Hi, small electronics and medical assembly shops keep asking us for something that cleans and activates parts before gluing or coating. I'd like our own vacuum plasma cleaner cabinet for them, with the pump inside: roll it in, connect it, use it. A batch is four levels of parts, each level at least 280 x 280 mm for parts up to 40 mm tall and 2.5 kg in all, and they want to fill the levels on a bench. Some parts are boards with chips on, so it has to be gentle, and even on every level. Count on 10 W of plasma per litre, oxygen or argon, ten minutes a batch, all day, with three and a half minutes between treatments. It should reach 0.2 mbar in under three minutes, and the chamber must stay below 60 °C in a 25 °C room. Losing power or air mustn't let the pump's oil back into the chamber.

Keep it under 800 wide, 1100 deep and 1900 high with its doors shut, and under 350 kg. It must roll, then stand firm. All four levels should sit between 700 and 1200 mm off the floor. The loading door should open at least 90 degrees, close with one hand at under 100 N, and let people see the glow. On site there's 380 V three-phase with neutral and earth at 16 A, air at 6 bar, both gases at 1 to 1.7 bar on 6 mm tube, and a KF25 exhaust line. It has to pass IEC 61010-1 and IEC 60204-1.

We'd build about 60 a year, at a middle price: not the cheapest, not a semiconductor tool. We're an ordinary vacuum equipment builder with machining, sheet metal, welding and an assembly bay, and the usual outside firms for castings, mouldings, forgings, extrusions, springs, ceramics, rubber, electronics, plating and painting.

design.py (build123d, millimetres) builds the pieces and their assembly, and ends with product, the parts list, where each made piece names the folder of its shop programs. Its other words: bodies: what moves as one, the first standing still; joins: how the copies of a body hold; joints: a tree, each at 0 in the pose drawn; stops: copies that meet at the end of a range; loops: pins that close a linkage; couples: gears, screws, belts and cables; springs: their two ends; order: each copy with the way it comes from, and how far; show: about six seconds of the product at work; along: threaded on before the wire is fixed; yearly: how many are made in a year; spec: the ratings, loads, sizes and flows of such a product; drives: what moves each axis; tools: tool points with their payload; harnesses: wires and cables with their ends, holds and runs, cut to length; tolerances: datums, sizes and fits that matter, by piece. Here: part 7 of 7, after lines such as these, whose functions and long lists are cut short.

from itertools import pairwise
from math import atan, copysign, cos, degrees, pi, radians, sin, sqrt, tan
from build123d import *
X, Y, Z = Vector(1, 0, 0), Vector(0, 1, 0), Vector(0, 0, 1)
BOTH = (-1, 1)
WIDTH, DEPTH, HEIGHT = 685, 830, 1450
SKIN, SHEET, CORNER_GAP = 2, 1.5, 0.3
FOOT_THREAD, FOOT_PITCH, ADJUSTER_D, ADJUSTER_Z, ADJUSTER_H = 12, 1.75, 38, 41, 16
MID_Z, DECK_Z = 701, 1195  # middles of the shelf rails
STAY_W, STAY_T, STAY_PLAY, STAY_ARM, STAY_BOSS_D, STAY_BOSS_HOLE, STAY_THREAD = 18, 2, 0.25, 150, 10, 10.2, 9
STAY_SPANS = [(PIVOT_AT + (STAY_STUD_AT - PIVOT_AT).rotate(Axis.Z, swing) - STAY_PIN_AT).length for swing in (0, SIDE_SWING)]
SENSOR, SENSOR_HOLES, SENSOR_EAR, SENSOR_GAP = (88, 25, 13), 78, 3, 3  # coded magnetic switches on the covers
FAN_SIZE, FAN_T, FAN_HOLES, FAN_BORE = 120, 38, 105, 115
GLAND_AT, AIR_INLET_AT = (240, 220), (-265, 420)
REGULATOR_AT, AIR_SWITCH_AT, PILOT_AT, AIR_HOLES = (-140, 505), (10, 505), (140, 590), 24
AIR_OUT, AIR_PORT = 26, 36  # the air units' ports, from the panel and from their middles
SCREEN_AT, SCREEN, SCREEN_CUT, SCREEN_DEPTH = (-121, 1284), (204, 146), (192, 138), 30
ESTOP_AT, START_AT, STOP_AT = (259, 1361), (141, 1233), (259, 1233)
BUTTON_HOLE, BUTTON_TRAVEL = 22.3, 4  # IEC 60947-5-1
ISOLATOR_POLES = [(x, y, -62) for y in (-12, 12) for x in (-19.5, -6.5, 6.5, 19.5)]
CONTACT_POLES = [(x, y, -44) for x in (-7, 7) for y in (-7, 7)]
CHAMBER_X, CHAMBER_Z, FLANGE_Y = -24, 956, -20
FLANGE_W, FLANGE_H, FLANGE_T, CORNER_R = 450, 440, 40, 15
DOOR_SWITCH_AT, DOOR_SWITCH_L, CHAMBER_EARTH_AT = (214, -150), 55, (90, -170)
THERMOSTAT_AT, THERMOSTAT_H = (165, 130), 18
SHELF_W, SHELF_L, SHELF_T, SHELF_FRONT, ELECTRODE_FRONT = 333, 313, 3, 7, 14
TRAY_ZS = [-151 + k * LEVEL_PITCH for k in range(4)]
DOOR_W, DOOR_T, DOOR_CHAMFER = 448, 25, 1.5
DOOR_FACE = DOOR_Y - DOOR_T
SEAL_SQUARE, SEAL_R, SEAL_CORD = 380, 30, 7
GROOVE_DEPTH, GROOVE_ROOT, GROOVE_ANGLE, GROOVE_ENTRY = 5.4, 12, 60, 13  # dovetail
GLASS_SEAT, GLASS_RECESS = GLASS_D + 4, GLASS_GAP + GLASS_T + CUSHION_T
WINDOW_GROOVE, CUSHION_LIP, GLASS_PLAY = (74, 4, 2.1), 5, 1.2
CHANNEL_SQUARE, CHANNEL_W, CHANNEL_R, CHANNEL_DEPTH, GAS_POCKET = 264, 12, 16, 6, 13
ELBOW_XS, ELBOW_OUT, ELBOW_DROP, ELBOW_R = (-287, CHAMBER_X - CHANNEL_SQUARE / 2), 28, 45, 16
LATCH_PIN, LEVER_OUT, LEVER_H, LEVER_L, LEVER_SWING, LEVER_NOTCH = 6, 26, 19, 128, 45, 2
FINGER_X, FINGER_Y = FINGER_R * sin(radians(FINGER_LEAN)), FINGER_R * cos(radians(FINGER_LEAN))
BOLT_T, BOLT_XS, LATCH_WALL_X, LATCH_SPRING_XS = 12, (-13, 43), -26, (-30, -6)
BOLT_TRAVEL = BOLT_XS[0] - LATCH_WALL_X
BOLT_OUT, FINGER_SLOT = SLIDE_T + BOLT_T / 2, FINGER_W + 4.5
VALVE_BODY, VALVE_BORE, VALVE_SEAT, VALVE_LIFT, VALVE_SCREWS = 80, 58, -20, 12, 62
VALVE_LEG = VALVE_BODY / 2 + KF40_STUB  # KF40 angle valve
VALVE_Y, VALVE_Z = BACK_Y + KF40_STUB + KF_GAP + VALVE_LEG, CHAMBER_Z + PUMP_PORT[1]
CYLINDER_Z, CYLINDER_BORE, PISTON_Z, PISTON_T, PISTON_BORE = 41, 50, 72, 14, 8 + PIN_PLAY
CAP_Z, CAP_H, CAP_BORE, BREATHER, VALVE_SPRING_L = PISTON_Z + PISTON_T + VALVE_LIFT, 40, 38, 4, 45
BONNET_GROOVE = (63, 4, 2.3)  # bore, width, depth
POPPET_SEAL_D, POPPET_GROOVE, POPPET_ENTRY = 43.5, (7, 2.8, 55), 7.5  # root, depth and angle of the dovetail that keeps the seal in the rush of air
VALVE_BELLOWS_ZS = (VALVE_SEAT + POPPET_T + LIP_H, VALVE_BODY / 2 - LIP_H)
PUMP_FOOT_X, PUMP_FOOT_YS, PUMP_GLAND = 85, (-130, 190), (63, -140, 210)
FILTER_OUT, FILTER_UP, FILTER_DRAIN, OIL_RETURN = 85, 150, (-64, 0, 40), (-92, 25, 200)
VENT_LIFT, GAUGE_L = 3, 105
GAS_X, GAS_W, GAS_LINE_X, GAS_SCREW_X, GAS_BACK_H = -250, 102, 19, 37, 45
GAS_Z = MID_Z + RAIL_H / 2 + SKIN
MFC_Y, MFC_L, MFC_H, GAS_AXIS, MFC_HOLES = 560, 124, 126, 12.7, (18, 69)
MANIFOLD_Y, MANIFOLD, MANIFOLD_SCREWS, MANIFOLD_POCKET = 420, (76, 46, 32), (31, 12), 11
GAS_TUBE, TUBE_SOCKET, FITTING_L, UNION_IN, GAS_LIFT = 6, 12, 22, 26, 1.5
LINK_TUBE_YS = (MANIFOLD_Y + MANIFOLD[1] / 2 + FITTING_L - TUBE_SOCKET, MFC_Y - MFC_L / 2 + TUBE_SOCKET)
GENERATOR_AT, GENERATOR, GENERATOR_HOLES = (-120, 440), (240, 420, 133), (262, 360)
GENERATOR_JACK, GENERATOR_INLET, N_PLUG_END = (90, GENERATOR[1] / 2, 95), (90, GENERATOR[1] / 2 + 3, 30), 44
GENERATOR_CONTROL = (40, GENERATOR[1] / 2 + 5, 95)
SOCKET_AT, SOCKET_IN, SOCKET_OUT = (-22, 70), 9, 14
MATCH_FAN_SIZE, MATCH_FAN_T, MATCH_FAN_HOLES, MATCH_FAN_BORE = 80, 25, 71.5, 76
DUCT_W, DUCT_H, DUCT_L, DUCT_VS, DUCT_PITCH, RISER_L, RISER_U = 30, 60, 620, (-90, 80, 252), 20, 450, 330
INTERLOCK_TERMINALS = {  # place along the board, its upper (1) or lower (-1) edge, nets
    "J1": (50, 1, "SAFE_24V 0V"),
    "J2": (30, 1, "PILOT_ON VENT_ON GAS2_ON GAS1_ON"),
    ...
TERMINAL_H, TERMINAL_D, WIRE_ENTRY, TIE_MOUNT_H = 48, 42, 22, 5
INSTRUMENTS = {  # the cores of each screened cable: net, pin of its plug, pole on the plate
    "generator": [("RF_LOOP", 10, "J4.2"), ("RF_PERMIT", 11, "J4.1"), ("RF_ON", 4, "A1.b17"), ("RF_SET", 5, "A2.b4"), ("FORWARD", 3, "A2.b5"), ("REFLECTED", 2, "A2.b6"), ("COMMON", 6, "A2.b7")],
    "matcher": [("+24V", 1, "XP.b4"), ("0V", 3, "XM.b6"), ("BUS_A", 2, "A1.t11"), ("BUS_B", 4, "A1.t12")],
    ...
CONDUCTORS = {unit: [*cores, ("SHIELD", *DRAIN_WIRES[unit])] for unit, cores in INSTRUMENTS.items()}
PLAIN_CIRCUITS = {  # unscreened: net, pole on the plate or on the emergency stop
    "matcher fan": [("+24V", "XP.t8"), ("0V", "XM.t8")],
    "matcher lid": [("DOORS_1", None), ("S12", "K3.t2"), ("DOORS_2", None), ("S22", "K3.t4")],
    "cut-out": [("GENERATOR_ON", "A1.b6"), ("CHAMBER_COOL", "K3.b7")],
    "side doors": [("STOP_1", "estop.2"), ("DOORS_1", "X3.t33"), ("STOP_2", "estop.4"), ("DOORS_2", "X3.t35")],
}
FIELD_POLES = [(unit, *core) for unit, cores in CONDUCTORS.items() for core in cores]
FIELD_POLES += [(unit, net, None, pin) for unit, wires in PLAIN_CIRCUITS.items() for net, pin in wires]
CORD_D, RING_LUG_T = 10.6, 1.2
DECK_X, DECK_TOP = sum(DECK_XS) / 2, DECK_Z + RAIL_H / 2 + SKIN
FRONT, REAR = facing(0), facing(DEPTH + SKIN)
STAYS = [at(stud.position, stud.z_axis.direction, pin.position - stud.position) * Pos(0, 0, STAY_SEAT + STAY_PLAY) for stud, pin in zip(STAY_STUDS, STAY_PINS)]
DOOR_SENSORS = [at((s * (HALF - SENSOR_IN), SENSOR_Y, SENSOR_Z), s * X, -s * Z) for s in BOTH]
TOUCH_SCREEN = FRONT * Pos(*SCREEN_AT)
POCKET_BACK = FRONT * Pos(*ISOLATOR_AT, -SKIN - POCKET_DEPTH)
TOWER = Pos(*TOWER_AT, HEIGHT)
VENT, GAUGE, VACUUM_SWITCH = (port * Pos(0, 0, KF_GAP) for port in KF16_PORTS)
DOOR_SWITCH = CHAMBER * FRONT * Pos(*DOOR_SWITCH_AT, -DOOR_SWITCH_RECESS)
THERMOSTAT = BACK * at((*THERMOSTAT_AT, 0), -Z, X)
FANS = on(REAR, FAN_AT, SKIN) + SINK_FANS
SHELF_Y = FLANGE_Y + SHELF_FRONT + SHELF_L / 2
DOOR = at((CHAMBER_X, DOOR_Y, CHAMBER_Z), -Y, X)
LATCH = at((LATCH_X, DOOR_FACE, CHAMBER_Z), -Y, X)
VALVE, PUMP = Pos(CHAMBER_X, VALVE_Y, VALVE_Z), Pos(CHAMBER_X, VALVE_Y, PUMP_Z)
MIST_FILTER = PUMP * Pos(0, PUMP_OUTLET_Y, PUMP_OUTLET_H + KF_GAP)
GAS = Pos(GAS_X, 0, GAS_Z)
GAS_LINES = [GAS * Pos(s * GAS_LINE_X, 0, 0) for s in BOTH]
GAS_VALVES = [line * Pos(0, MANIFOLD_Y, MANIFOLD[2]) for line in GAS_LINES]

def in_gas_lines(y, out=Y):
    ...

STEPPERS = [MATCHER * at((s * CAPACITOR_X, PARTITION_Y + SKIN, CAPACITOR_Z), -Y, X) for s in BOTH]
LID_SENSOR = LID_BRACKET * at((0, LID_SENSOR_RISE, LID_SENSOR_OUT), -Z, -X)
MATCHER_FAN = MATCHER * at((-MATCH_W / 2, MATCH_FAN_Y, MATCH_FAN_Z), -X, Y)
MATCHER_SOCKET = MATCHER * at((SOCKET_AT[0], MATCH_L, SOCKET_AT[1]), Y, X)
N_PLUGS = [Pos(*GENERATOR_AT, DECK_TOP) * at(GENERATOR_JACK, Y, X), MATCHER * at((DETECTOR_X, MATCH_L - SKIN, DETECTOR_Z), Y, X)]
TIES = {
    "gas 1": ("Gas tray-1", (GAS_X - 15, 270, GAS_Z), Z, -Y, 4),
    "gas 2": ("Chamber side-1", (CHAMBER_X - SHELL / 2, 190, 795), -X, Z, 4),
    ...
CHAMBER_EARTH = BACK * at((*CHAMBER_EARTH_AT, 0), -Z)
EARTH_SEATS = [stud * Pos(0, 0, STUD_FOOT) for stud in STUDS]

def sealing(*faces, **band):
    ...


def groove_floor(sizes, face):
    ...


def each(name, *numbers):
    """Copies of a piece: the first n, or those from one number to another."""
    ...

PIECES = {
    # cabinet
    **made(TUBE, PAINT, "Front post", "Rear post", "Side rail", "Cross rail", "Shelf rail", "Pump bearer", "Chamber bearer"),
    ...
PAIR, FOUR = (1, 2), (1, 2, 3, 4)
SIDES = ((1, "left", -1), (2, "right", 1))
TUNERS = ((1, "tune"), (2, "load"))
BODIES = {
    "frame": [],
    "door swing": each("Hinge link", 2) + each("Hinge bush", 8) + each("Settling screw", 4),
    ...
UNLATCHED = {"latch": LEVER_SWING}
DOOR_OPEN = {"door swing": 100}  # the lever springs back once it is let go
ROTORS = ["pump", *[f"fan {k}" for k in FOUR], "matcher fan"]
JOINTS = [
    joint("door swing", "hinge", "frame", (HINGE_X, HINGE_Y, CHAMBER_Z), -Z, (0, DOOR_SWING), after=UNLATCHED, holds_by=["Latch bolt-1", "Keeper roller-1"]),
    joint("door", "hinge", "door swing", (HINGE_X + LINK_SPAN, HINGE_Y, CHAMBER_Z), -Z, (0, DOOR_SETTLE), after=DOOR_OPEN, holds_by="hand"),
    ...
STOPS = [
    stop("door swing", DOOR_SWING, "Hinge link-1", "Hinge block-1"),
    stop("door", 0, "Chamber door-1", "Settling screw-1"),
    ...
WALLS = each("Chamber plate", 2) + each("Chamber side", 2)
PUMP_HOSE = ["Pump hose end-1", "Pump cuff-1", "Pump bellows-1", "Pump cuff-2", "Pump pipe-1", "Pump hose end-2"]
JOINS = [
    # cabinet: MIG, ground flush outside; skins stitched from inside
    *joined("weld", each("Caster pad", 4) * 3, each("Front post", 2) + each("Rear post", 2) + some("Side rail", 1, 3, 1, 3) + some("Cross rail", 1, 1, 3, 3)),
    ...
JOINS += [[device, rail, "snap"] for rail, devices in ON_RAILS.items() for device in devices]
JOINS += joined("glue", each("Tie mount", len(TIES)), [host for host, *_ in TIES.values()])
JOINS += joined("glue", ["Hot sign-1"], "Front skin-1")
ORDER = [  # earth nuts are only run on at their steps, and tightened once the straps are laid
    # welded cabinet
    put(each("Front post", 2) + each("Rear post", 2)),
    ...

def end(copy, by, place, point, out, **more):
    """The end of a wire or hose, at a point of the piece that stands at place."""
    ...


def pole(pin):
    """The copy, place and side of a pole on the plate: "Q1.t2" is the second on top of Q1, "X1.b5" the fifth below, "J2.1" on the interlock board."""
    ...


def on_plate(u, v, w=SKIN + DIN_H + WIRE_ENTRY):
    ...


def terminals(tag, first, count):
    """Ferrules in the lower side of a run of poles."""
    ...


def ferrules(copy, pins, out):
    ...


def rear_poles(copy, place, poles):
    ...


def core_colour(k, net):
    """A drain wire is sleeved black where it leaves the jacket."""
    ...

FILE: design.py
def plate_loom(name, level, edge, wires, ends=None, holds=None, runs=(), screened=None, **cover):
    """Wires that leave each pole by the nearest slot and lie at this level in the ducts; the cores of a screened cable share their slot.
    The riser at the plate's front (-1) or rear (1) edge joins the ducts; runs go on from its "top" to the ends off the plate."""
    ends, holds, runs, groups = dict(ends or {}), dict(holds or {}), list(runs), {}

    def land(pin, beside=None):
        tag, number = pin.split(".")
        if tag in ends:
            return tag, number
        copy, u, v, side = pole(pin)
        slot, duct = DUCT_PITCH * round(pole(beside or pin)[1] / DUCT_PITCH), min(DUCT_VS, key=lambda middle: abs(middle - v))
        label = tag if tag in INTERLOCK_TERMINALS else f"{tag}{number[0]} {slot}"
        groups.setdefault(label, (copy, side, duct, slot, {}))[-1][number] = on_plate(u, v)
        return label, number

    def cable(cores):
        count = len(cores) - 1  # without the screen
        _, first, last = cores[count // 2]
        laid = [[net, land(a, first)[1], land(b, last)[1], core_colour(k, net), 0.01] for k, (net, a, b) in enumerate(cores)]
        return {"kind": f"{count}x0.14 twisted screened cable", "d": {2: 3.7, 3: 3.9, 4: 4.1}[count], "from": land(first)[0], "to": land(last)[0], "cores": laid}

    laid = [[net, ".".join(land(a)), ".".join(land(b)), size, amps] for net, a, b, size, amps in wires]
    cables = [cable(cores) for cores in screened or ()]
    ends |= {label: {"board": copy, "ref": label} if label in INTERLOCK_TERMINALS else ferrules(copy, pins, side * Z) for label, (copy, side, _, _, pins) in groups.items()}

    def dress(first, points, last, duct=None):
        runs.append({"via": [first, 0, *points, last], "dressed": True, **cover} | ({} if points else {"in": duct}))

    ducts = sorted({duct for _, _, duct, _, _ in groups.values()} | set(DUCT_VS[-1:] if runs else ()), reverse=True)
    risers = {v: "top" if v == DUCT_VS[-1] else f"riser {DUCT_VS.index(v) + 1}" for v in (ducts[:-1] if runs else ducts[1:-1])}
    holds |= {fork: {"at": on_plate(edge * RISER_U, v, level), "along": Z} for v, fork in risers.items()}
    for upper, lower in pairwise(risers.values()):
        dress(upper, [], lower, f"Riser duct-{1 + (edge > 0)}")
    sweep_in = edge * CABLE_SWEEP if screened else 0
    for v in ducts:
        k, before = DUCT_VS.index(v) + 1, risers.get(min(risers, key=lambda other: abs(other - v), default=None))
        points = [] if v in risers else [on_plate(edge * RISER_U, v, level)]
        used = sorted({slot for _, _, duct, slot, _ in groups.values() if duct == v}, reverse=edge > 0)
        for u in used:
            trunk, fork = on_plate(u, v, level), f"duct {k} at {u}"
            mouths = {label: on_plate(u, v - side * DUCT_W / 2) for label, (_, side, duct, slot, _) in groups.items() if (duct, slot) == (v, u)}
            if not before:
                before, mouth = mouths.popitem()
                points = [mouth]
            if len(mouths) + (u != used[-1]) < 2:
                points = points + [on_plate(u + sweep_in, v, level)]
            else:
                holds[fork] = {"at": trunk, "along": Y}
                dress(before, points, fork, f"Wire duct-{k}")
                before, points = fork, []
            for label, mouth in mouths.items():
                dress(before, points + [mouth], label)
    return {"name": name, "after": "Tower screw-1", "ends": ends, "holds": holds, "runs": runs, "wires": laid, "cables": cables}


def poles_to_poles(nets, a, first_a, b, first_b, size, amps):
    """Mains wires between two runs of poles, in the colours of IEC 60445."""
    colours = {"L1": "brown", "L2": "black", "L3": "grey", "N": "blue", "PE": "green-yellow"}
    return [[net, f"{a}{first_a + k}", f"{b}{first_b + k}", f"{size} mm2 {colours[net.split('_')[-1]]}", amps] for k, net in enumerate(nets.split())]


def ties(prefix):
    return {name: {"tie": f"Tie mount-{k}", "at": Vector(place) + out * (TIE_MOUNT_H + d / 2), "along": along} for k, (name, (_, place, out, along, d)) in enumerate(TIES.items(), 1) if name.startswith(prefix)}


def tied(prefix, first, last, length):
    """A straight run along a row of ties."""
    return [step for k in range(first, last + 1) for step in (length, f"{prefix} {k}")][1:]


def line(name, kind, d, after, a, b, *way, holds=None, **more):
    """A harness of one cable or hose."""
    return {"name": name, "after": after, "ends": {"a": a, "b": b}, "holds": holds or {}, "runs": [["a", *way, "b"]], "cables": [{"kind": kind, "d": d, "from": "a", "to": "b", **more}]}


def lug(copy, place, way):
    return {"on": copy, "by": "ring M6", "at": place.position, "out": way, "row": place.z_axis.direction}


def stud_lug(k, way):
    return lug(f"Earth stud-{k}", EARTH_SEATS[k - 1], way)


def earth_strap(name, after, a, b, *way, holds=None):
    return {"name": name, "after": after, "ends": {"a": a, "b": b}, "holds": holds or {}, "runs": [["a", *way, "b"]], "wires": [["PE", "a.1", "b.1", "2.5 mm2 green-yellow flex"]]}


def instrument_amps(unit, net):
    loaded = net in ("+24V", "0V") or unit in PLAIN_CIRCUITS
    return {"matcher": 1, "gauge": 0.05, "side doors": 0.05, "matcher lid": 0.05}.get(unit, 0.17) if loaded else 0.01


def field_terminals(unit):
    units = [own for own, *_ in FIELD_POLES]
    return terminals("X3", units.index(unit) + 1, units.count(unit))


def in_series(nets, first, switches, last, amps):
    """Wires from one pole through a contact of each switch, given by its two pins, to another."""
    pins = [first, *[pin for contact in switches for pin in contact], last]
    return [[net, a, b, SIGNAL, amps] for net, a, b in zip(nets, pins[::2], pins[1::2])]


def cover_switch(k, place):
    return end(f"Cover switch-{k}", "screw", place, (0, SENSOR[1] / 2, SENSOR[2] / 2), Y, row=place.x_axis.direction, pitch=5)


def instrument_cable(unit, cores):
    """The screen is clamped in the plug's hood, and its drain wire lands on the shield terminal after the cores."""
    laid = [[net, str(pin), str(k + 1), core_colour(k, net), instrument_amps(unit, net)] for k, (net, pin, _) in enumerate(cores)]
    kind, d = {4: ("2x2x0.25", 5.3), 5: ("5x0.25", 5.7), 7: ("7x0.25", 6.4)}[len(INSTRUMENTS[unit])]
    return {"kind": f"{kind} screened cable", "d": d, "from": unit, "to": f"{unit} rail", "cores": laid}


def matcher_leads(name, unit, ref, length, size, amps, colours, pins=None):
    """The twisted leads of a unit in the matcher, by net in the order of their plug on the match board; pins are the unit's own, where they differ."""
    ends = {"unit": unit, "board": {"board": "Match board-1", "ref": ref, "keyed": "by the length of the leads"}}
    wires = [[net, f"unit.{pins[net] if pins else k}", f"board.{k}", f"{size} {colour}", amps] for k, (net, colour) in enumerate(colours.items(), 1) if net]
    return {"name": f"{name} leads", "after": "Matcher floor screw-1", "ends": ends, "runs": [{"via": ["unit", length, "board"], "cover": "twisted"}], "wires": wires}


def fan_ends(*numbers):
    return {f"fan{k}": end(f"Fan frame-{k}", "lead", FANS[k - 1], (FAN_SIZE / 2, 45, FAN_T / 2), X, row=FANS[k - 1].z_axis.direction) for k in numbers}


def fan_wires(rail, *numbers):
    """Each fan has a fuse terminal and a plain one."""
    return [wire for n, k in enumerate(numbers) for wire in (["+24V", f"fan{k}.1", f"{rail}.{2 * n + 1}", "0.5 mm2 red", 0.25], ["0V", f"fan{k}.2", f"{rail}.{2 * n + 2}", "0.5 mm2 blue", 0.25])]


def air_port(copy, place, out):
    return end(copy, "fitting", REAR * Pos(*place, SKIN), AIR_OUT * Z + AIR_PORT * out, out)


CONDUIT_ENDS = [(x, y - ELBOW_OUT, CHAMBER_Z - ELBOW_DROP + 10) for x, y in zip(ELBOW_XS, (0, DOOR_FACE))]
AIR_HOSE = ("PU hose 6x4", 6)
BUTTON_CONTACTS = {"start": ("Make contact block-1", START_AT), "stop": ("Break contact block-1", STOP_AT), "estop": ("Break contact block-2", ESTOP_AT)}
COILS = ("gas1", "gas2", "vent", "pilot")
CORE_COLOURS = ("white", "brown", "green", "yellow", "grey", "pink", "blue")  # DIN 47100
LOW_LEVEL, HIGH_LEVEL = 22, 44
CABLE_SWEEP = 12  # a screened cable begins to turn so far before its slot
FRONT_RISER, REAR_RISER = BOTH  # measuring signals keep to the front half of the plate, and mains to the rear half

FEED_WIRES = poles_to_poles("IN_L1 IN_L2 IN_L3 IN_N", "X1.t", 8, "isolator.", 1, 2.5, 7)  # live with the isolator off, so in an orange sleeve of their own (IEC 60204-1)
MAINS_WIRES = poles_to_poles("ON_L1 ON_L2 ON_L3 ON_N", "isolator.", 1, "Q1.b", 1, 2.5, 7)
BRANCH_WIRES = [
    *poles_to_poles("Q2_L1 Q2_L2 Q2_L3", "Q2.b", 1, "K1.t", 1, 1.5, 2.7),
    *poles_to_poles("Q2_L1 Q2_L2 Q2_L3", "Q2.b", 1, "K4.b", 1, 0.75, 0.1),
    *poles_to_poles("Q3_L1 Q3_N", "Q3.b", 1, "K2.t", 1, 1.5, 4),
    *poles_to_poles("Q4_L2 Q4_N", "Q4.b", 1, "G1.t", 1, 1.5, 1),
]
LOAD_WIRES = [
    *poles_to_poles("PUMP_L1 PUMP_L2 PUMP_L3", "K1.b", 1, "X1.t", 1, 1.5, 2.7),
    *poles_to_poles("K2_L1 K2_N", "K2.b", 1, "Z1.t", 1, 1.5, 4),
    *poles_to_poles("PE", "X1.t", 6, "Z1.t", 3, 1.5, 0),
    *poles_to_poles("PE", "X1.t", 5, "G1.b", 1, 1.5, 0),
]
BREAKER_LINKS = [  # two wires in one pole share a twin ferrule
    *poles_to_poles("L1 L2 L3", "Q1.t", 1, "Q2.t", 1, 2.5, 4),
    *poles_to_poles("L1", "Q1.t", 1, "Q3.t", 1, 2.5, 4),
    *poles_to_poles("L2", "Q1.t", 2, "Q4.t", 1, 2.5, 1),
    *poles_to_poles("N", "Q1.t", 4, "Q3.t", 2, 2.5, 4),
    *poles_to_poles("N", "Q1.t", 4, "Q4.t", 2, 2.5, 1),
]

PLUS, MINUS, SIGNAL = "0.75 mm2 red", "0.75 mm2 blue", "0.5 mm2 white"  # insulated for 500 V, as they meet mains wires at the contactors
SCREENED_POLES = {k: (unit, net, pin) for k, (unit, net, _, pin) in enumerate(FIELD_POLES, 1) if unit in INSTRUMENTS and pin and pin.startswith(("A1.t", "A2"))}
# a cable goes on from each instrument's terminals, with its screen on the same shield terminal
SCREENED_LINKS = [[(net, f"X3.t{k}", pin) for k, (own, net, pin) in SCREENED_POLES.items() if own == unit] for unit in INSTRUMENTS]


def feed(way, plus, minus, amps):
    """24 V between one way of the two distribution blocks and a unit."""
    return [["+24V", f"XP.{way}", plus, PLUS, amps], ["0V", f"XM.{way}", minus, MINUS, amps]]


def board_nets(ref):
    return INTERLOCK_TERMINALS[ref][2].split()


def board_wires(ref, row, first, amps):
    """From a terminal block of the interlock board to a run of poles."""
    return [[net, f"{ref}.{k + 1}", f"{row}{first + k}", MINUS if net == "0V" else SIGNAL, amps] for k, net in enumerate(board_nets(ref))]


CONTROL_WIRES = [
    ["+24V", "XP.b1", "G1.b3", "1.5 mm2 red", 5.2],
    ["0V", "XM.b1", "G1.b4", "1.5 mm2 blue", 5.2],
    ["0V>PE", "XM.t10", "X1.t4", "0.75 mm2 green-yellow", 0],  # earths the 24 V, so that a short to the frame cannot bridge a switch
    *[wire for k, way in enumerate(("b2", "b3", "b9", "b10")) for wire in feed(way, f"X2.t{16 + 2 * k}", f"X2.t{17 + 2 * k}", 0.25)],  # fans of chamber and cabinet
    *feed("t1", "A1.b1", "A1.b2", 0.6),
    *feed("t2", "A2.b9", "A2.b10", 0.15),
    *feed("t3", "K3.b1", "K3.b2", 0.2),
    *feed("t4", "screen.1", "screen.2", 0.25),
    # both channels of the emergency stop, which come back through the side doors and the matcher's lid, and the reset by the start button while both contactors are open
    *[[net, f"K3.t{k}", f"estop.{k}", SIGNAL, 0.05] for k, net in ((1, "S11"), (3, "S21"))],
    *in_series(("S33", "RESET", "K1_OPEN", "S34"), "K3.t5", [("start.3", "start.4"), ("K1.t4", "K1.b4"), ("K2.b4", "K2.t4")], "K3.t6", 0.05),
    # the safety relay's first contact switches the supply of the PLC's outputs and of the interlock board, which share a twin ferrule
    ["+24V", "XP.t9", "K3.b3", PLUS, 1.3],
    ["SAFE_24V", "K3.b4", "A1.b3", PLUS, 0.4],
    ["SAFE_24V", "K3.b4", "J1.1", PLUS, 0.9],
    # inputs and touch screen
    ["+24V", "XP.t5", "start.1", PLUS, 0.02],
    ["+24V", "XP.t6", "stop.1", PLUS, 0.02],
    ["+24V", "XP.t7", "K4.t1", PLUS, 0.02],
    ["+24V", "XP.t10", "K3.t8", PLUS, 0.02],
    *[[net, pin, f"A1.t{k}", SIGNAL, 0.01] for k, (net, pin) in enumerate((("START", "start.2"), ("STOP", "stop.2"), ("SAFE_OK", "K3.t7"), ("PHASE_OK", "K4.t2")), 2)],
    *[[net, f"A1.t{6 + k}", f"screen.{k}", SIGNAL, 0.01] for k, net in ((3, "RS485_A"), (4, "RS485_B"))],
    # each contactor's coil lies behind a contact of the safety relay, whatever the PLC does
    *in_series(("PUMP_ON", "PUMP_COIL"), "A1.b5", [("K3.b5", "K3.b6")], "K1.t5", 0.13),
    ["GENERATOR_COIL", "K3.b8", "K2.t5", SIGNAL, 0.13],
    ["CHAMBER_COOL", "K3.b7", "A1.t14", SIGNAL, 0.01],  # from a twin ferrule: the PLC sees the chamber's thermostat open
    # signal tower, whose outputs stay live in an emergency stop
    ["+24V", "XP.b8", "A1.b22", PLUS, 0.2],
    *[[net, f"A1.b{17 + k}", f"tower.{k}", SIGNAL, 0.05] for k, net in zip(FOUR, ("RED", "AMBER", "GREEN", "BUZZER"))],
    *[["0V", f"K{k}.b5", f"XM.b{3 + k}", MINUS, 0.13] for k in PAIR],
    ["0V", "XM.t5", "tower.5", MINUS, 0.2],
    # interlock board: return, calls from the PLC, states to it, switches, valves
    ["0V", "XM.t6", "J1.2", MINUS, 1],
    *board_wires("J2", "A1.b", 13, 0.03),
    *board_wires("J3", "A1.t", 6, 0.01),
    *board_wires("J5", "X2.t", 1, 0.04),
    *board_wires("J6", "X2.t", 12, 0.04),
    *board_wires("J7", "X2.t", 4, 0.17),
    *board_wires("J8", "X2.t", 8, 0.25),
    # generator, matcher, gauge, flow controllers and cover switches
    *[[net, pin, f"X3.t{k}", {"+24V": PLUS, "0V": MINUS}.get(net, SIGNAL), instrument_amps(unit, net)] for k, (unit, net, _, pin) in enumerate(FIELD_POLES, 1) if pin and k not in SCREENED_POLES],
]

HARNESSES = [
    line(
        "Mains cord", "5x2.5 cable", CORD_D, "Panel screw-1", {"by": "open", "at": [GLAND_AT[0], DEPTH + 80, GLAND_AT[1]], "out": -Y}, terminals("X1", 7, 5),
        69, "gland", 145, [255, 770, 250], *tied("cord", 1, 3, 126), 195, "cord 4", 154,
        holds={"gland": {"by": "Mains gland-1", "at": [GLAND_AT[0], DEPTH + 12, GLAND_AT[1]], "along": -Y}, **ties("cord")},
        cores=[[net, str(k), str(k), colour, 7 * (k > 1)] for k, (net, colour) in enumerate((("PE", "green-yellow"), ("IN_L1", "brown"), ("IN_L2", "black"), ("IN_L3", "grey"), ("IN_N", "blue")), 1)],
    ),
    earth_strap("Frame earth", "Tower screw-1", terminals("X1", 6, 1), stud_lug(1, -Z), 125, [226, 630, 685], "earth", 185, holds=ties("earth")),
    earth_strap("Chamber earth", "Chamber screw-1", lug("Chamber back-1", CHAMBER_EARTH, -Z), stud_lug(2, -Y), 80),
    *[earth_strap(f"{side.title()} door earth", f"Cam screw-{k}", stud_lug(2 + k, Y), stud_lug(4 + k, -Z), 190, [s * 290, 740, 170]) for k, side, s in SIDES],
    earth_strap("Panel earth", "Panel screw-1", stud_lug(7, Y), stud_lug(8, -Z), 160),
    earth_strap("Cover earth", "Rear cover-1", stud_lug(9, -Z), stud_lug(10, -Z), 190),
    earth_strap("Fan panel earth", "Panel screw-13", stud_lug(11, -Z), stud_lug(12, -Z), 150),
    plate_loom(
        "Isolator feed", HIGH_LEVEL, REAR_RISER, FEED_WIRES, {"isolator": rear_poles("Isolator switch-1", POCKET_BACK, ISOLATOR_POLES[:4])}, ties("feed"),
        [{"via": ["top", 170, [228, 715, 1245], *tied("feed", 1, 4, 121), 235, "isolator"], "cover": "orange braid"}], cover="orange sleeve",
    ),
    plate_loom(
        "Mains loom", LOW_LEVEL, REAR_RISER, MAINS_WIRES, {"isolator": rear_poles("Isolator switch-1", POCKET_BACK, ISOLATOR_POLES[4:])}, ties("mains"),
        [{"via": ["top", 260, [218, 752, 1230], [175, 735, 1285], *tied("mains", 1, 4, 121), 250, "isolator"], "cover": "sleeve"}],
    ),
    plate_loom("Breaker links", LOW_LEVEL, REAR_RISER, BREAKER_LINKS),
    plate_loom("Branch loom", LOW_LEVEL, REAR_RISER, BRANCH_WIRES),
    plate_loom("Load loom", LOW_LEVEL, REAR_RISER, LOAD_WIRES),
    plate_loom("Signal loom", LOW_LEVEL, FRONT_RISER, [], screened=SCREENED_LINKS),
    plate_loom(
        "Control loom", HIGH_LEVEL, FRONT_RISER, CONTROL_WIRES,
        {
            **{name: rear_poles(copy, FRONT * Pos(*place, -SKIN), CONTACT_POLES) for name, (copy, place) in BUTTON_CONTACTS.items()},
            "tower": end("Tower body-1", "lead", TOWER, (0, 0, 39), -Z, row=X),
            "screen": end("Screen housing-1", "pluggable 3.81 4", TOUCH_SCREEN, (28.5, -40.5, -SCREEN_DEPTH - 5), -Z, row=X),
        },
        {**ties("front"), "fork": {"at": [215, 88, 1280], "along": Z}},
        [
            {"via": ["top", 108, "fork"], "cover": "ties"},
            *[["fork", length, name] for name, length in (("start", 110), ("stop", 80), ("estop", 115))],
            {"via": ["fork", 130, "front 3", 175, "tower"], "cover": "sleeve"},
            {"via": ["top", 155, [200, 105, 1250], "front 1", 141, "front 2", 120, "screen"], "cover": "twisted"},
        ],
    ),

    line(
        "Generator cord", "3x1.5 cable", 7.1, "Tower screw-1", terminals("Z1", 1, 3), end("RF generator-1", "C13", Pos(*GENERATOR_AT, DECK_TOP), GENERATOR_INLET, Y, row=Z, exit=X),
        855, on_plate(RISER_U - 35, -262), on_plate(RISER_U, -RISER_L / 2), on_plate(RISER_U, RISER_L / 2), [195, 715, 1255], "generator", 140,
        holds=ties("generator"), cores=[["RF_L1", "1", "1", "brown", 4], ["RF_N", "2", "2", "blue", 4], ["PE", "3", "3", "green-yellow", 0]],
    ),
    {
        "name": "Door loop",
        "after": "Elbow nut-1",
        "ends": {
            "manifold": end("Outlet fitting-1", "fitting", GAS, (0, MANIFOLD_Y - MANIFOLD[1] / 2 - FITTING_L, GAS_AXIS), -Y),
            "door": end("Door gas fitting-1", "fitting", DOOR, (-CHANNEL_SQUARE / 2, 0, DOOR_T - GAS_POCKET + 12), Z),
        },
        "holds": {
            **ties("gas"),
            "cabinet elbow": {"by": "Conduit elbow-1", "at": CONDUIT_ENDS[0], "along": -Z},
            "door elbow": {"by": "Conduit elbow-2", "at": CONDUIT_ENDS[1], "along": Z, "after": "Conduit elbow-2"},
        },
        "runs": [
            ["manifold", 110, "gas 1", 130, "gas 2", 86, "gas 3", 120, "gas 4", 200, [ELBOW_XS[0], 30, CHAMBER_Z], [ELBOW_XS[0], -10, CHAMBER_Z], [ELBOW_XS[0], -23, CHAMBER_Z - 5], "cabinet elbow"],
            {"via": ["cabinet elbow", 440, [-289, -34, 855], [-270, -44, 778], [-217, -53, 749], [-163, -62, 774], [-142, -72, 844], "door elbow"], "cover": "conduit 15"},
            ["door elbow", 59, [ELBOW_XS[1], DOOR_FACE - 23, CHAMBER_Z - 5], "door"],
        ],
        "cables": [{"kind": "PFA hose 4x2.5", "d": 4, "from": "manifold", "to": "door"}],
    },
    line("Air inlet", *AIR_HOSE, "Air unit screw-1", end("Bulkhead union-3", "fitting", REAR, (*AIR_INLET_AT, UNION_IN), Z), air_port("Air regulator-1", REGULATOR_AT, -X), 175, [-250, 765, 465]),
    line("Air to switch", *AIR_HOSE, "Air unit screw-1", air_port("Air regulator-1", REGULATOR_AT, X), air_port("Air pressure switch-1", AIR_SWITCH_AT, -X), 81),
    line("Air to pilot", *AIR_HOSE, "Air unit screw-1", air_port("Air pressure switch-1", AIR_SWITCH_AT, X), air_port("Pilot valve-1", PILOT_AT, -Y), 125),
    line("Air to pump valve", *AIR_HOSE, "Panel screw-1", air_port("Pilot valve-1", PILOT_AT, Y), end("Valve air fitting-1", "fitting", VALVE, (0, VALVE_BODY / 2 + 18, PISTON_Z - 10), Y), 200, [110, 740, 665], "air", 290, holds=ties("air")),
    line("Oil return", "PFA hose 4x2.5", 4, "KF25 clamp jaw-1", end("Mist filter-1", "fitting", MIST_FILTER, FILTER_DRAIN, -X), end("Pump case-1", "fitting", PUMP, OIL_RETURN, -X), 185),
    line("RF cable", "RG-400 coax", 5, "N plug-1", *[end(unit, "N", place, (0, 0, N_PLUG_END), Z, drawn=f"N plug-{k}") for k, unit, place in zip(PAIR, ("RF generator-1", "RF detector-1"), N_PLUGS)], 295, [15, 765, DECK_TOP]),
    line(
        "Pump cable", "4x1.5 cable", 9, "Panel screw-1", end("Pump case-1", "lead", PUMP, PUMP_GLAND, X), terminals("X1", 1, 4), 440, [190, 360, 540], *tied("pump", 1, 2, 56), 148, [224, 570, 690],
        holds=ties("pump"), cores=[["PUMP_L1", "1", "1", "brown", 2.7], ["PUMP_L2", "2", "2", "black", 2.7], ["PUMP_L3", "3", "3", "grey", 2.7], ["PE", "4", "4", "green-yellow", 0]],
    ),
    {
        "name": "Valve loom",
        "after": "Panel screw-1",
        "ends": {
            **{f"gas{k}": end(f"Gas solenoid-{k}", "lead", place, (0, 10, 42), Z, row=X) for k, place in zip(PAIR, GAS_VALVES)},
            "vent": end("Vent valve-1", "lead", VENT, (0, -23, 86), Z, row=X),
            "pilot": end("Pilot valve-1", "lead", REAR * Pos(*PILOT_AT, SKIN), (50, 0, 34), Z, row=X),
            "vacuum": end("Vacuum switch-1", "lead", VACUUM_SWITCH, (0, 0, 88), Z, row=X),
            "air": end("Air pressure switch-1", "lead", REAR * Pos(*AIR_SWITCH_AT, SKIN), (0, 17, 42), Y, row=X),
            "rail": terminals("X2", 4, 8),
            "switches": terminals("X2", 12, 4),
            **fan_ends(3, 4),
            "coolers": terminals("X2", 16, 4),
        },
        "holds": ties("valves"),
        "runs": [
            *[[coil, length, "valves 10"] for coil, length in zip(COILS, (150, 115))],
            ["valves 10", 95, [-148, 535, 762], "valves 1"],
            ["vent", 190, "valves 1"],
            ["pilot", 185, "valves 5"],
            ["air", 200, [25, 775, 620], "valves 4"],
            ["vacuum", 185, "valves 9", 100, [105, 565, 698], "valves 7"],
            {"via": ["valves 1", 146, "valves 2", 125, "valves 3", 121, "valves 4", 130, *tied("valves", 5, 7, 91), 167, [140, 440, 675], "valves 11", 90, [228, 407, 685], "valves 8"], "cover": "sleeve"},
            ["valves 8", 55, "rail"],
            ["valves 8", 55, "switches"],
            ["fan3", 150, [-41, 330, 685], "valves 12", 145, "valves 13"],
            ["fan4", 150, [83, 330, 685], "valves 13"],
            ["valves 13", 100, "valves 11"],
            ["valves 8", 70, "coolers"],
        ],
        "wires": [wire for k, coil in enumerate(COILS) for wire in ([coil.upper(), f"{coil}.1", f"rail.{2 * k + 1}", "0.5 mm2 brown", 0.25], ["0V", f"{coil}.2", f"rail.{2 * k + 2}", "0.5 mm2 blue", 0.25])]
        + [[net, pin, f"switches.{k}", SIGNAL, 0.04] for k, net, pin in zip(FOUR, board_nets("J6"), ("vacuum.1", "vacuum.2", "air.1", "air.2"))]
        + fan_wires("coolers", 3, 4),
    },
    {
        "name": "Fan loom",
        "after": "Panel screw-1",
        "ends": {
            **fan_ends(1, 2),
            "rail": terminals("X2", 20, 4),
        },
        "holds": ties("fans"),
        "runs": [
            ["fan1", 115, *tied("fans", 1, 3, 126), 120, "fans 4"],
            ["fan2", 110, "fans 4"],
            {"via": ["fans 4", 71, "fans 5", 130, [295, 783, DECK_Z], *tied("fans", 6, 9, 121), 105, "fans 13", 120, *tied("fans", 10, 12, 93)], "cover": "sleeve"},
            ["fans 12", 100, "rail"],
        ],
        "wires": fan_wires("rail", 1, 2),
    },
    {
        "name": "Door switch loom",
        "after": "Tower screw-1",
        "ends": {
            "chamber": end("Door switch-1", "lead", DOOR_SWITCH, (0, 0, -DOOR_SWITCH_L), -Z),
            "chamber rail": terminals("X2", 1, 3),
            **{side: cover_switch(k, DOOR_SENSORS[k - 1]) for k, side, _ in SIDES},
            "rail": field_terminals("side doors"),
        },
        "holds": {**ties("door"), **ties("side"), "fork": {"at": [270, 70, 655], "along": Y}},
        "runs": [
            ["chamber", 75, [200, 50, 800], "door 1", 105, [203, 75, 712], "door 2", 159, "door 3", 115, "chamber rail"],
            ["door 3", 85, "rail"],
            ["left", 150, [-298, 102, 630], "side 1"],
            {"via": [*tied("side", 1, 5, 121), 80, "fork", 115, "door 2"], "cover": "sleeve"},
            ["right", 75, "fork"],
        ],
        "cables": [{"kind": "3x0.14 cable", "d": 3.5, "from": "chamber", "to": "chamber rail",
                    "cores": [[net, str(k), str(k), colour, 0.04] for k, net, colour in zip(FOUR, board_nets("J5"), ("brown", "blue", "black"))]}],
        "wires": [wire for k, a, b in ((1, 1, 2), (2, 3, 4))
                  for wire in in_series((f"STOP_{k}", f"LEFT_{k}", f"DOORS_{k}"), f"rail.{a}", [(f"{side}.{a}", f"{side}.{b}") for _, side, _ in SIDES], f"rail.{b}", 0.05)],
    },
    {
        "name": "Instrument cables",
        "after": "Tower screw-1",
        "ends": {
            "generator": end("RF generator-1", "D-sub 15", Pos(*GENERATOR_AT, DECK_TOP), GENERATOR_CONTROL, Y, row=X),
            "matcher": end("Matcher socket-1", "M12 5", MATCHER_SOCKET, (0, 0, SOCKET_OUT), Z, exit=X),
            "gauge": end("Pirani gauge-1", "D-sub 9", GAUGE, (0, 0, GAUGE_L), Z, row=X),
            **{f"flow{k}": end(f"Flow controller-{k}", "D-sub 9", place, (0, MFC_Y, MFC_H), Z, row=Y, keyed="by labels") for k, place in zip(PAIR, GAS_LINES)},
            "fan": end("Matcher fan frame-1", "lead", MATCHER_FAN, (MATCH_FAN_SIZE / 2, 25, MATCH_FAN_T / 2), X, row=X),
            "lid": cover_switch(3, LID_SENSOR),
            "thermostat": end("Chamber thermostat-1", "spade 4.8", THERMOSTAT, (0, 0, THERMOSTAT_H), Z, row=X, pitch=9),
            **{f"{unit} rail": field_terminals(unit) for unit in (*INSTRUMENTS, "matcher fan", "matcher lid", "cut-out")},
        },
        "holds": ties("signals"),
        "runs": [
            ["generator", 270, [-65, 745, DECK_TOP], "signals 13", 105, "signals 1"],
            ["matcher", 115, "signals 1", 175, "signals 14", 71, "signals 2", 115, "signals 5"],
            ["flow1", 170, "signals 3"],
            ["fan", 115, [-203, 555, 985], [-190, 565, 972], "signals 3"],
            ["flow2", 140, "signals 3"],
            {"via": ["signals 3", 111, "signals 9", 111, "signals 4", 150, "signals 15", 115, "signals 5"], "cover": "ties"},
            ["gauge", 170, "signals 5"],
            {"via": ["lid", 255, [150, 505, 1160], "signals 11"], "cover": "sleeve"},
            ["thermostat", 95, "signals 10", 125, "signals 11", 90, "signals 15"],
            {"via": ["signals 5", 145, "signals 12", 91, "signals 6", 185, [176, 355, 680], "signals 7"], "cover": "ties"},
            *[["signals 7", 135, f"{unit} rail"] for unit in ("matcher fan", "matcher lid", "cut-out")],
            ["signals 7", 60, "signals 8"],
            *[[f"signals {k}", length, f"{unit} rail"] for unit, k, length in zip(INSTRUMENTS, (8, 8, 8, 7, 7), (170, 145, 145, 145, 145))],
        ],
        "cables": [instrument_cable(unit, cores) for unit, cores in CONDUCTORS.items()],
        "wires": [
            ["+24V", "fan.1", "matcher fan rail.1", "0.5 mm2 red", 0.1],
            ["0V", "fan.2", "matcher fan rail.2", "0.5 mm2 blue", 0.1],
            *in_series(("GENERATOR_ON", "CHAMBER_COOL"), "cut-out rail.1", [("thermostat.1", "thermostat.2")], "cut-out rail.2", 0.13),
            *[[net, f"matcher lid rail.{k}", f"lid.{k}", SIGNAL, 0.05] for k, (net, _) in enumerate(PLAIN_CIRCUITS["matcher lid"], 1)],
        ],
    },
    *[matcher_leads(f"{name.title()} motor", end(f"Stepper case-{k}", "lead", STEPPERS[k - 1], (-s * 21, 0, -40), -s * X, row=Y), f"J{1 + k}", 60, "AWG24", 1.2,
                    {f"{name.upper()}_{lead}": colour for lead, colour in (("A1", "black"), ("A2", "green"), ("B1", "red"), ("B2", "blue"))}) for (k, name), s in zip(TUNERS, BOTH)],
    *[matcher_leads(f"{name.title()} encoder", end(f"Stepper case-{k}", "lead", STEPPERS[k - 1], (-s * 17, 0, -56), -s * X, row=Y), f"J{3 + k}", 50, "AWG26", 0.02,
                    {"+5V": "red", "0V": "black", f"{name.upper()}_ANGLE": "white"}) for (k, name), s in zip(TUNERS, BOTH)],
    matcher_leads("Detector", end("RF detector-1", "lead", N_PLUGS[1], (-18, 0, -25), -X, row=Y), "J6", 135, "AWG26", 0.02, {"+5V": "red", "0V": "black", "PHASE": "white", "MAGNITUDE": "yellow"}),
    matcher_leads("Socket", end("Matcher socket-1", "lead", MATCHER_SOCKET, (0, 0, -SOCKET_IN), -Z, row=X), "J1", 60, "AWG22", 1, {"+24V": "brown", "0V": "blue", None: None, "BUS_A": "white", "BUS_B": "black"},
                  {net: pin for net, pin, _ in INSTRUMENTS["matcher"]}),
]

# Supplies
#   380 V three-phase with neutral and earth, 16 A: rear gland, mains terminals, orange feed, isolator, main breaker (5 x 2.5 mm2).
#   220 V, 4 A: generator breaker, generator contactor, mains filter, RF generator (3 x 1.5 mm2).
#   24 V, 6 A, minus earthed: control breaker and power supply; the safety relay switches the branch of contactors and valves.
#   Earth: straps to frame, chamber, side doors and the three rear panels (2.5 mm2); the chamber door by its RF gasket, all round the flange.
# Loads and inputs
#   Pump motor, 2.7 A: pump breaker with overload release and contactor, watched by the phase monitor (4 x 1.5 mm2).
#   Electrodes: generator, 50 ohm coax, detector, load capacitor to earth, coil, tune capacitor, feedthrough, left bus bar.
#   Tune and load steppers with encoders: match board (24 V and RS-485 from the PLC, 2 x 2 x 0.25 mm2 screened).
#   Pilot, vent and two gas valves: interlock board, from PLC outputs (2 x 0.5 mm2 each).
#   Flow controllers and Pirani gauge: analogue module (screened all the way, in ducts and a riser that no mains wire reaches).
#   Door, vacuum and air switches: interlock board, which enables the generator, and PLC inputs (3 x 0.14 and 2 x 0.5 mm2).
#   Emergency stop, both side doors and the matcher's lid, in series: both channels of the safety relay, which resets through the contactors' break contacts.
#   Start (make contact) and stop (break contact): PLC inputs (0.5 mm2).
#   Contactor coils: a PLC output and a contact of the safety relay in series; for the generator also the chamber thermostat, which a PLC input reads (0.5 mm2).
#   Touch screen: 24 V and RS-485. Signal tower: four PLC outputs. Two cabinet fans, two chamber fans and the matcher's fan: 24 V, fused (2 x 0.5 mm2 each).
product = {
    "name": "Vacuum plasma cleaner cabinet, 44 litres",
    "yearly": 60,
    "pieces": PIECES,
    "bodies": BODIES,
    "joins": JOINS,
    "joints": JOINTS,
    "stops": STOPS,
    "loops": [
        {"between": ["bolt", "latch"], "type": "slot", "at": (LATCH * Pos(FINGER_X, 0, LEVER_OUT - FINGER_Y)).position, "axis": Z, "along": Y},
        *[{"between": [f"stay {k}", "frame"], "type": "slot", "at": (stay * Pos(STAY_SPANS[0], 0, STAY_T / 2)).position, "axis": Z, "along": stay.x_axis.direction} for k, stay in zip(FOUR, STAYS)],
    ],
    "couples": [{"follows": f"foot {k}", "drive": f"adjuster {k}", "ratio": FOOT_PITCH / 360, "between": [f"Caster foot-{k}", f"Caster adjuster-{k}"]} for k in FOUR],
    "springs": [
        {"copy": "Latch spring-1", "from": ["door", (LATCH * Pos(LATCH_SPRING_XS[0], 0, BOLT_OUT)).position], "to": ["bolt", (LATCH * Pos(LATCH_SPRING_XS[1], 0, BOLT_OUT)).position]},
        {"copy": "Valve spring-1", "from": ["frame", [CHAMBER_X, VALVE_Y, VALVE_Z + PISTON_Z + PISTON_T + VALVE_SPRING_L]], "to": ["pump valve", [CHAMBER_X, VALVE_Y, VALVE_Z + PISTON_Z + PISTON_T]]},
        # the bellows is a seal: its moving end is edge-welded to the lip of the poppet, as its fixed end is to that of the bonnet
        {"copy": "Valve bellows-1", "from": ["frame", [CHAMBER_X, VALVE_Y, VALVE_Z + VALVE_BELLOWS_ZS[1]]], "to": ["pump valve", [CHAMBER_X, VALVE_Y, VALVE_Z + VALVE_BELLOWS_ZS[0]]]},
    ],
    "drives": [
        {"joint": "pump valve", "by": ["Valve cylinder-1", "Valve piston-1"], "rated": 925, "peak": 925, "speed": 40},  # 50 mm piston on a 12 mm stem at 5 bar
        {"joint": "vent valve", "by": ["Vent valve-1", "Vent plunger-1"], "rated": 15, "peak": 20, "speed": 100},
        *[{"joint": f"gas valve {k}", "by": [f"Gas solenoid-{k}", f"Gas plunger-{k}"], "rated": 8, "peak": 10, "speed": 100} for k in PAIR],
        *[{"joint": name, "by": [f"Stepper case-{k}", f"Stepper shaft-{k}"], "rated": 0.3, "peak": 0.45, "speed": 120} for k, name in TUNERS],
        {"joint": "pump", "by": ["Pump case-1", "Pump rotor-1"], "rated": 7.3, "peak": 16, "speed": 8640},
        *[{"joint": f"fan {k}", "by": [f"Fan frame-{k}", f"Fan rotor-{k}"], "rated": 0.012, "peak": 0.025, "speed": 15600} for k in FOUR],
        {"joint": "matcher fan", "by": ["Matcher fan frame-1", "Matcher fan rotor-1"], "rated": 0.003, "peak": 0.007, "speed": 18000},
    ],
    "tools": [{"on": f"Tray-{k}", "at": [CHAMBER_X, SHELF_Y, CHAMBER_Z + z + SHELF_T], "payload_kg": 3} for k, z in zip(FOUR, TRAY_ZS)],
    "tolerances": {  # the faces that the vacuum seals lie on, and the bore that the piston runs in
        "Chamber flange": sealing([SEAL_SQUARE / 2, 0, FLANGE_T]),
        "Chamber door": sealing([0, SEAL_SQUARE / 2, GROOVE_DEPTH], groove_floor(WINDOW_GROOVE, DOOR_T - GLASS_RECESS)),
        "Valve body": sealing([POPPET_SEAL_D / 2, 0, VALVE_SEAT], groove_floor(BONNET_GROOVE, VALVE_BODY / 2)),
        "Valve cylinder": sealing([CYLINDER_BORE / 2, 0, PISTON_Z + PISTON_T], size="H8"),
    },
    "harnesses": HARNESSES,
    "order": ORDER,
    "show": [
        {"move": UNLATCHED, "seconds": 0.4},
        {"move": DOOR_OPEN, "seconds": 1},
        {"move": {"tray 2": 200, "tray 3": 120}, "seconds": 0.7},
        {"move": {"tray 2": 0, "tray 3": 0}, "seconds": 0.7},
        {"move": {"door swing": 0}, "seconds": 1},
        {"move": {"latch": 0}, "seconds": 0.4},
        {"move": {"start": BUTTON_TRAVEL}, "seconds": 0.2},
        {"move": {"start": 0, "pump valve": VALVE_LIFT, **dict.fromkeys(ROTORS, 720)}, "seconds": 0.6},
        {"move": {"gas valve 1": GAS_LIFT, "gas valve 2": GAS_LIFT, "tune": 60, "load": -45, **dict.fromkeys(ROTORS, 1440)}, "seconds": 0.6},
        {"light": True, "seconds": 0.6},
        {"move": {"gas valve 1": 0, "gas valve 2": 0, "pump valve": 0}, "seconds": 0.3},
        {"move": {"vent valve": VENT_LIFT}, "seconds": 0.3},
    ],
    "spec": {
        "grams": 285000,
        "volts": 380,
        "watts": 2500,
        "mbar": 0.1,
        "meets": ["O2 plasma"],
        "range_c": [15, 60],
        "work": [{"drive": "latch", "by": "hand", "out": "bolt", "travel": BOLT_TRAVEL, "newtons": 300}],  # up its ramp against 440 N of the seal
        "vacuum": ["Chamber flange-1", *WALLS, "Chamber back-1", "Chamber door-1", "Window-1", "Valve body-1", "Valve poppet-1", "Valve bellows-1", "Valve bonnet-1", *PUMP_HOSE],
        "wetted": ["Gas manifold-1", *each("Link tube", 2), *each("Inlet tube", 4)],
        "flows": [
            {"of": "vacuum", "bar": 1, "in": (VALVE * Pos(0, 5 - VALVE_LEG, 0)).position, "out": (VALVE * Pos(0, 0, 5 - VALVE_LEG)).position, "open": {"pump valve": VALVE_LIFT}, "shut": {"pump valve": 0}, "bore": 10},
            *[{"of": gas, "bar": 1.7, "in": inlet.position, "out": [GAS_X, MANIFOLD_Y - MANIFOLD[1] / 2, GAS_Z + GAS_AXIS], "open": {f"gas valve {k}": GAS_LIFT}, "shut": {f"gas valve {k}": 0}, "bore": 1}
              for k, gas, inlet in zip(PAIR, ("oxygen", "argon"), in_gas_lines(LINK_TUBE_YS[0]))],
        ],
        "mates": [
            ["KF40 stub-1", "KF40 flange"],
            ["Valve stub-1", "KF40 flange"],
            ["Valve stub-2", "KF40 flange"],
            ["Pump hose end-1", "KF40 flange"],
            *[[stub, "KF16 flange"] for stub in each("KF16 stub", 3)],
            ["Exhaust hose end-1", "KF25 flange"],
            ["Exhaust bulkhead-1", "KF25 flange"],
        ],
    },
}
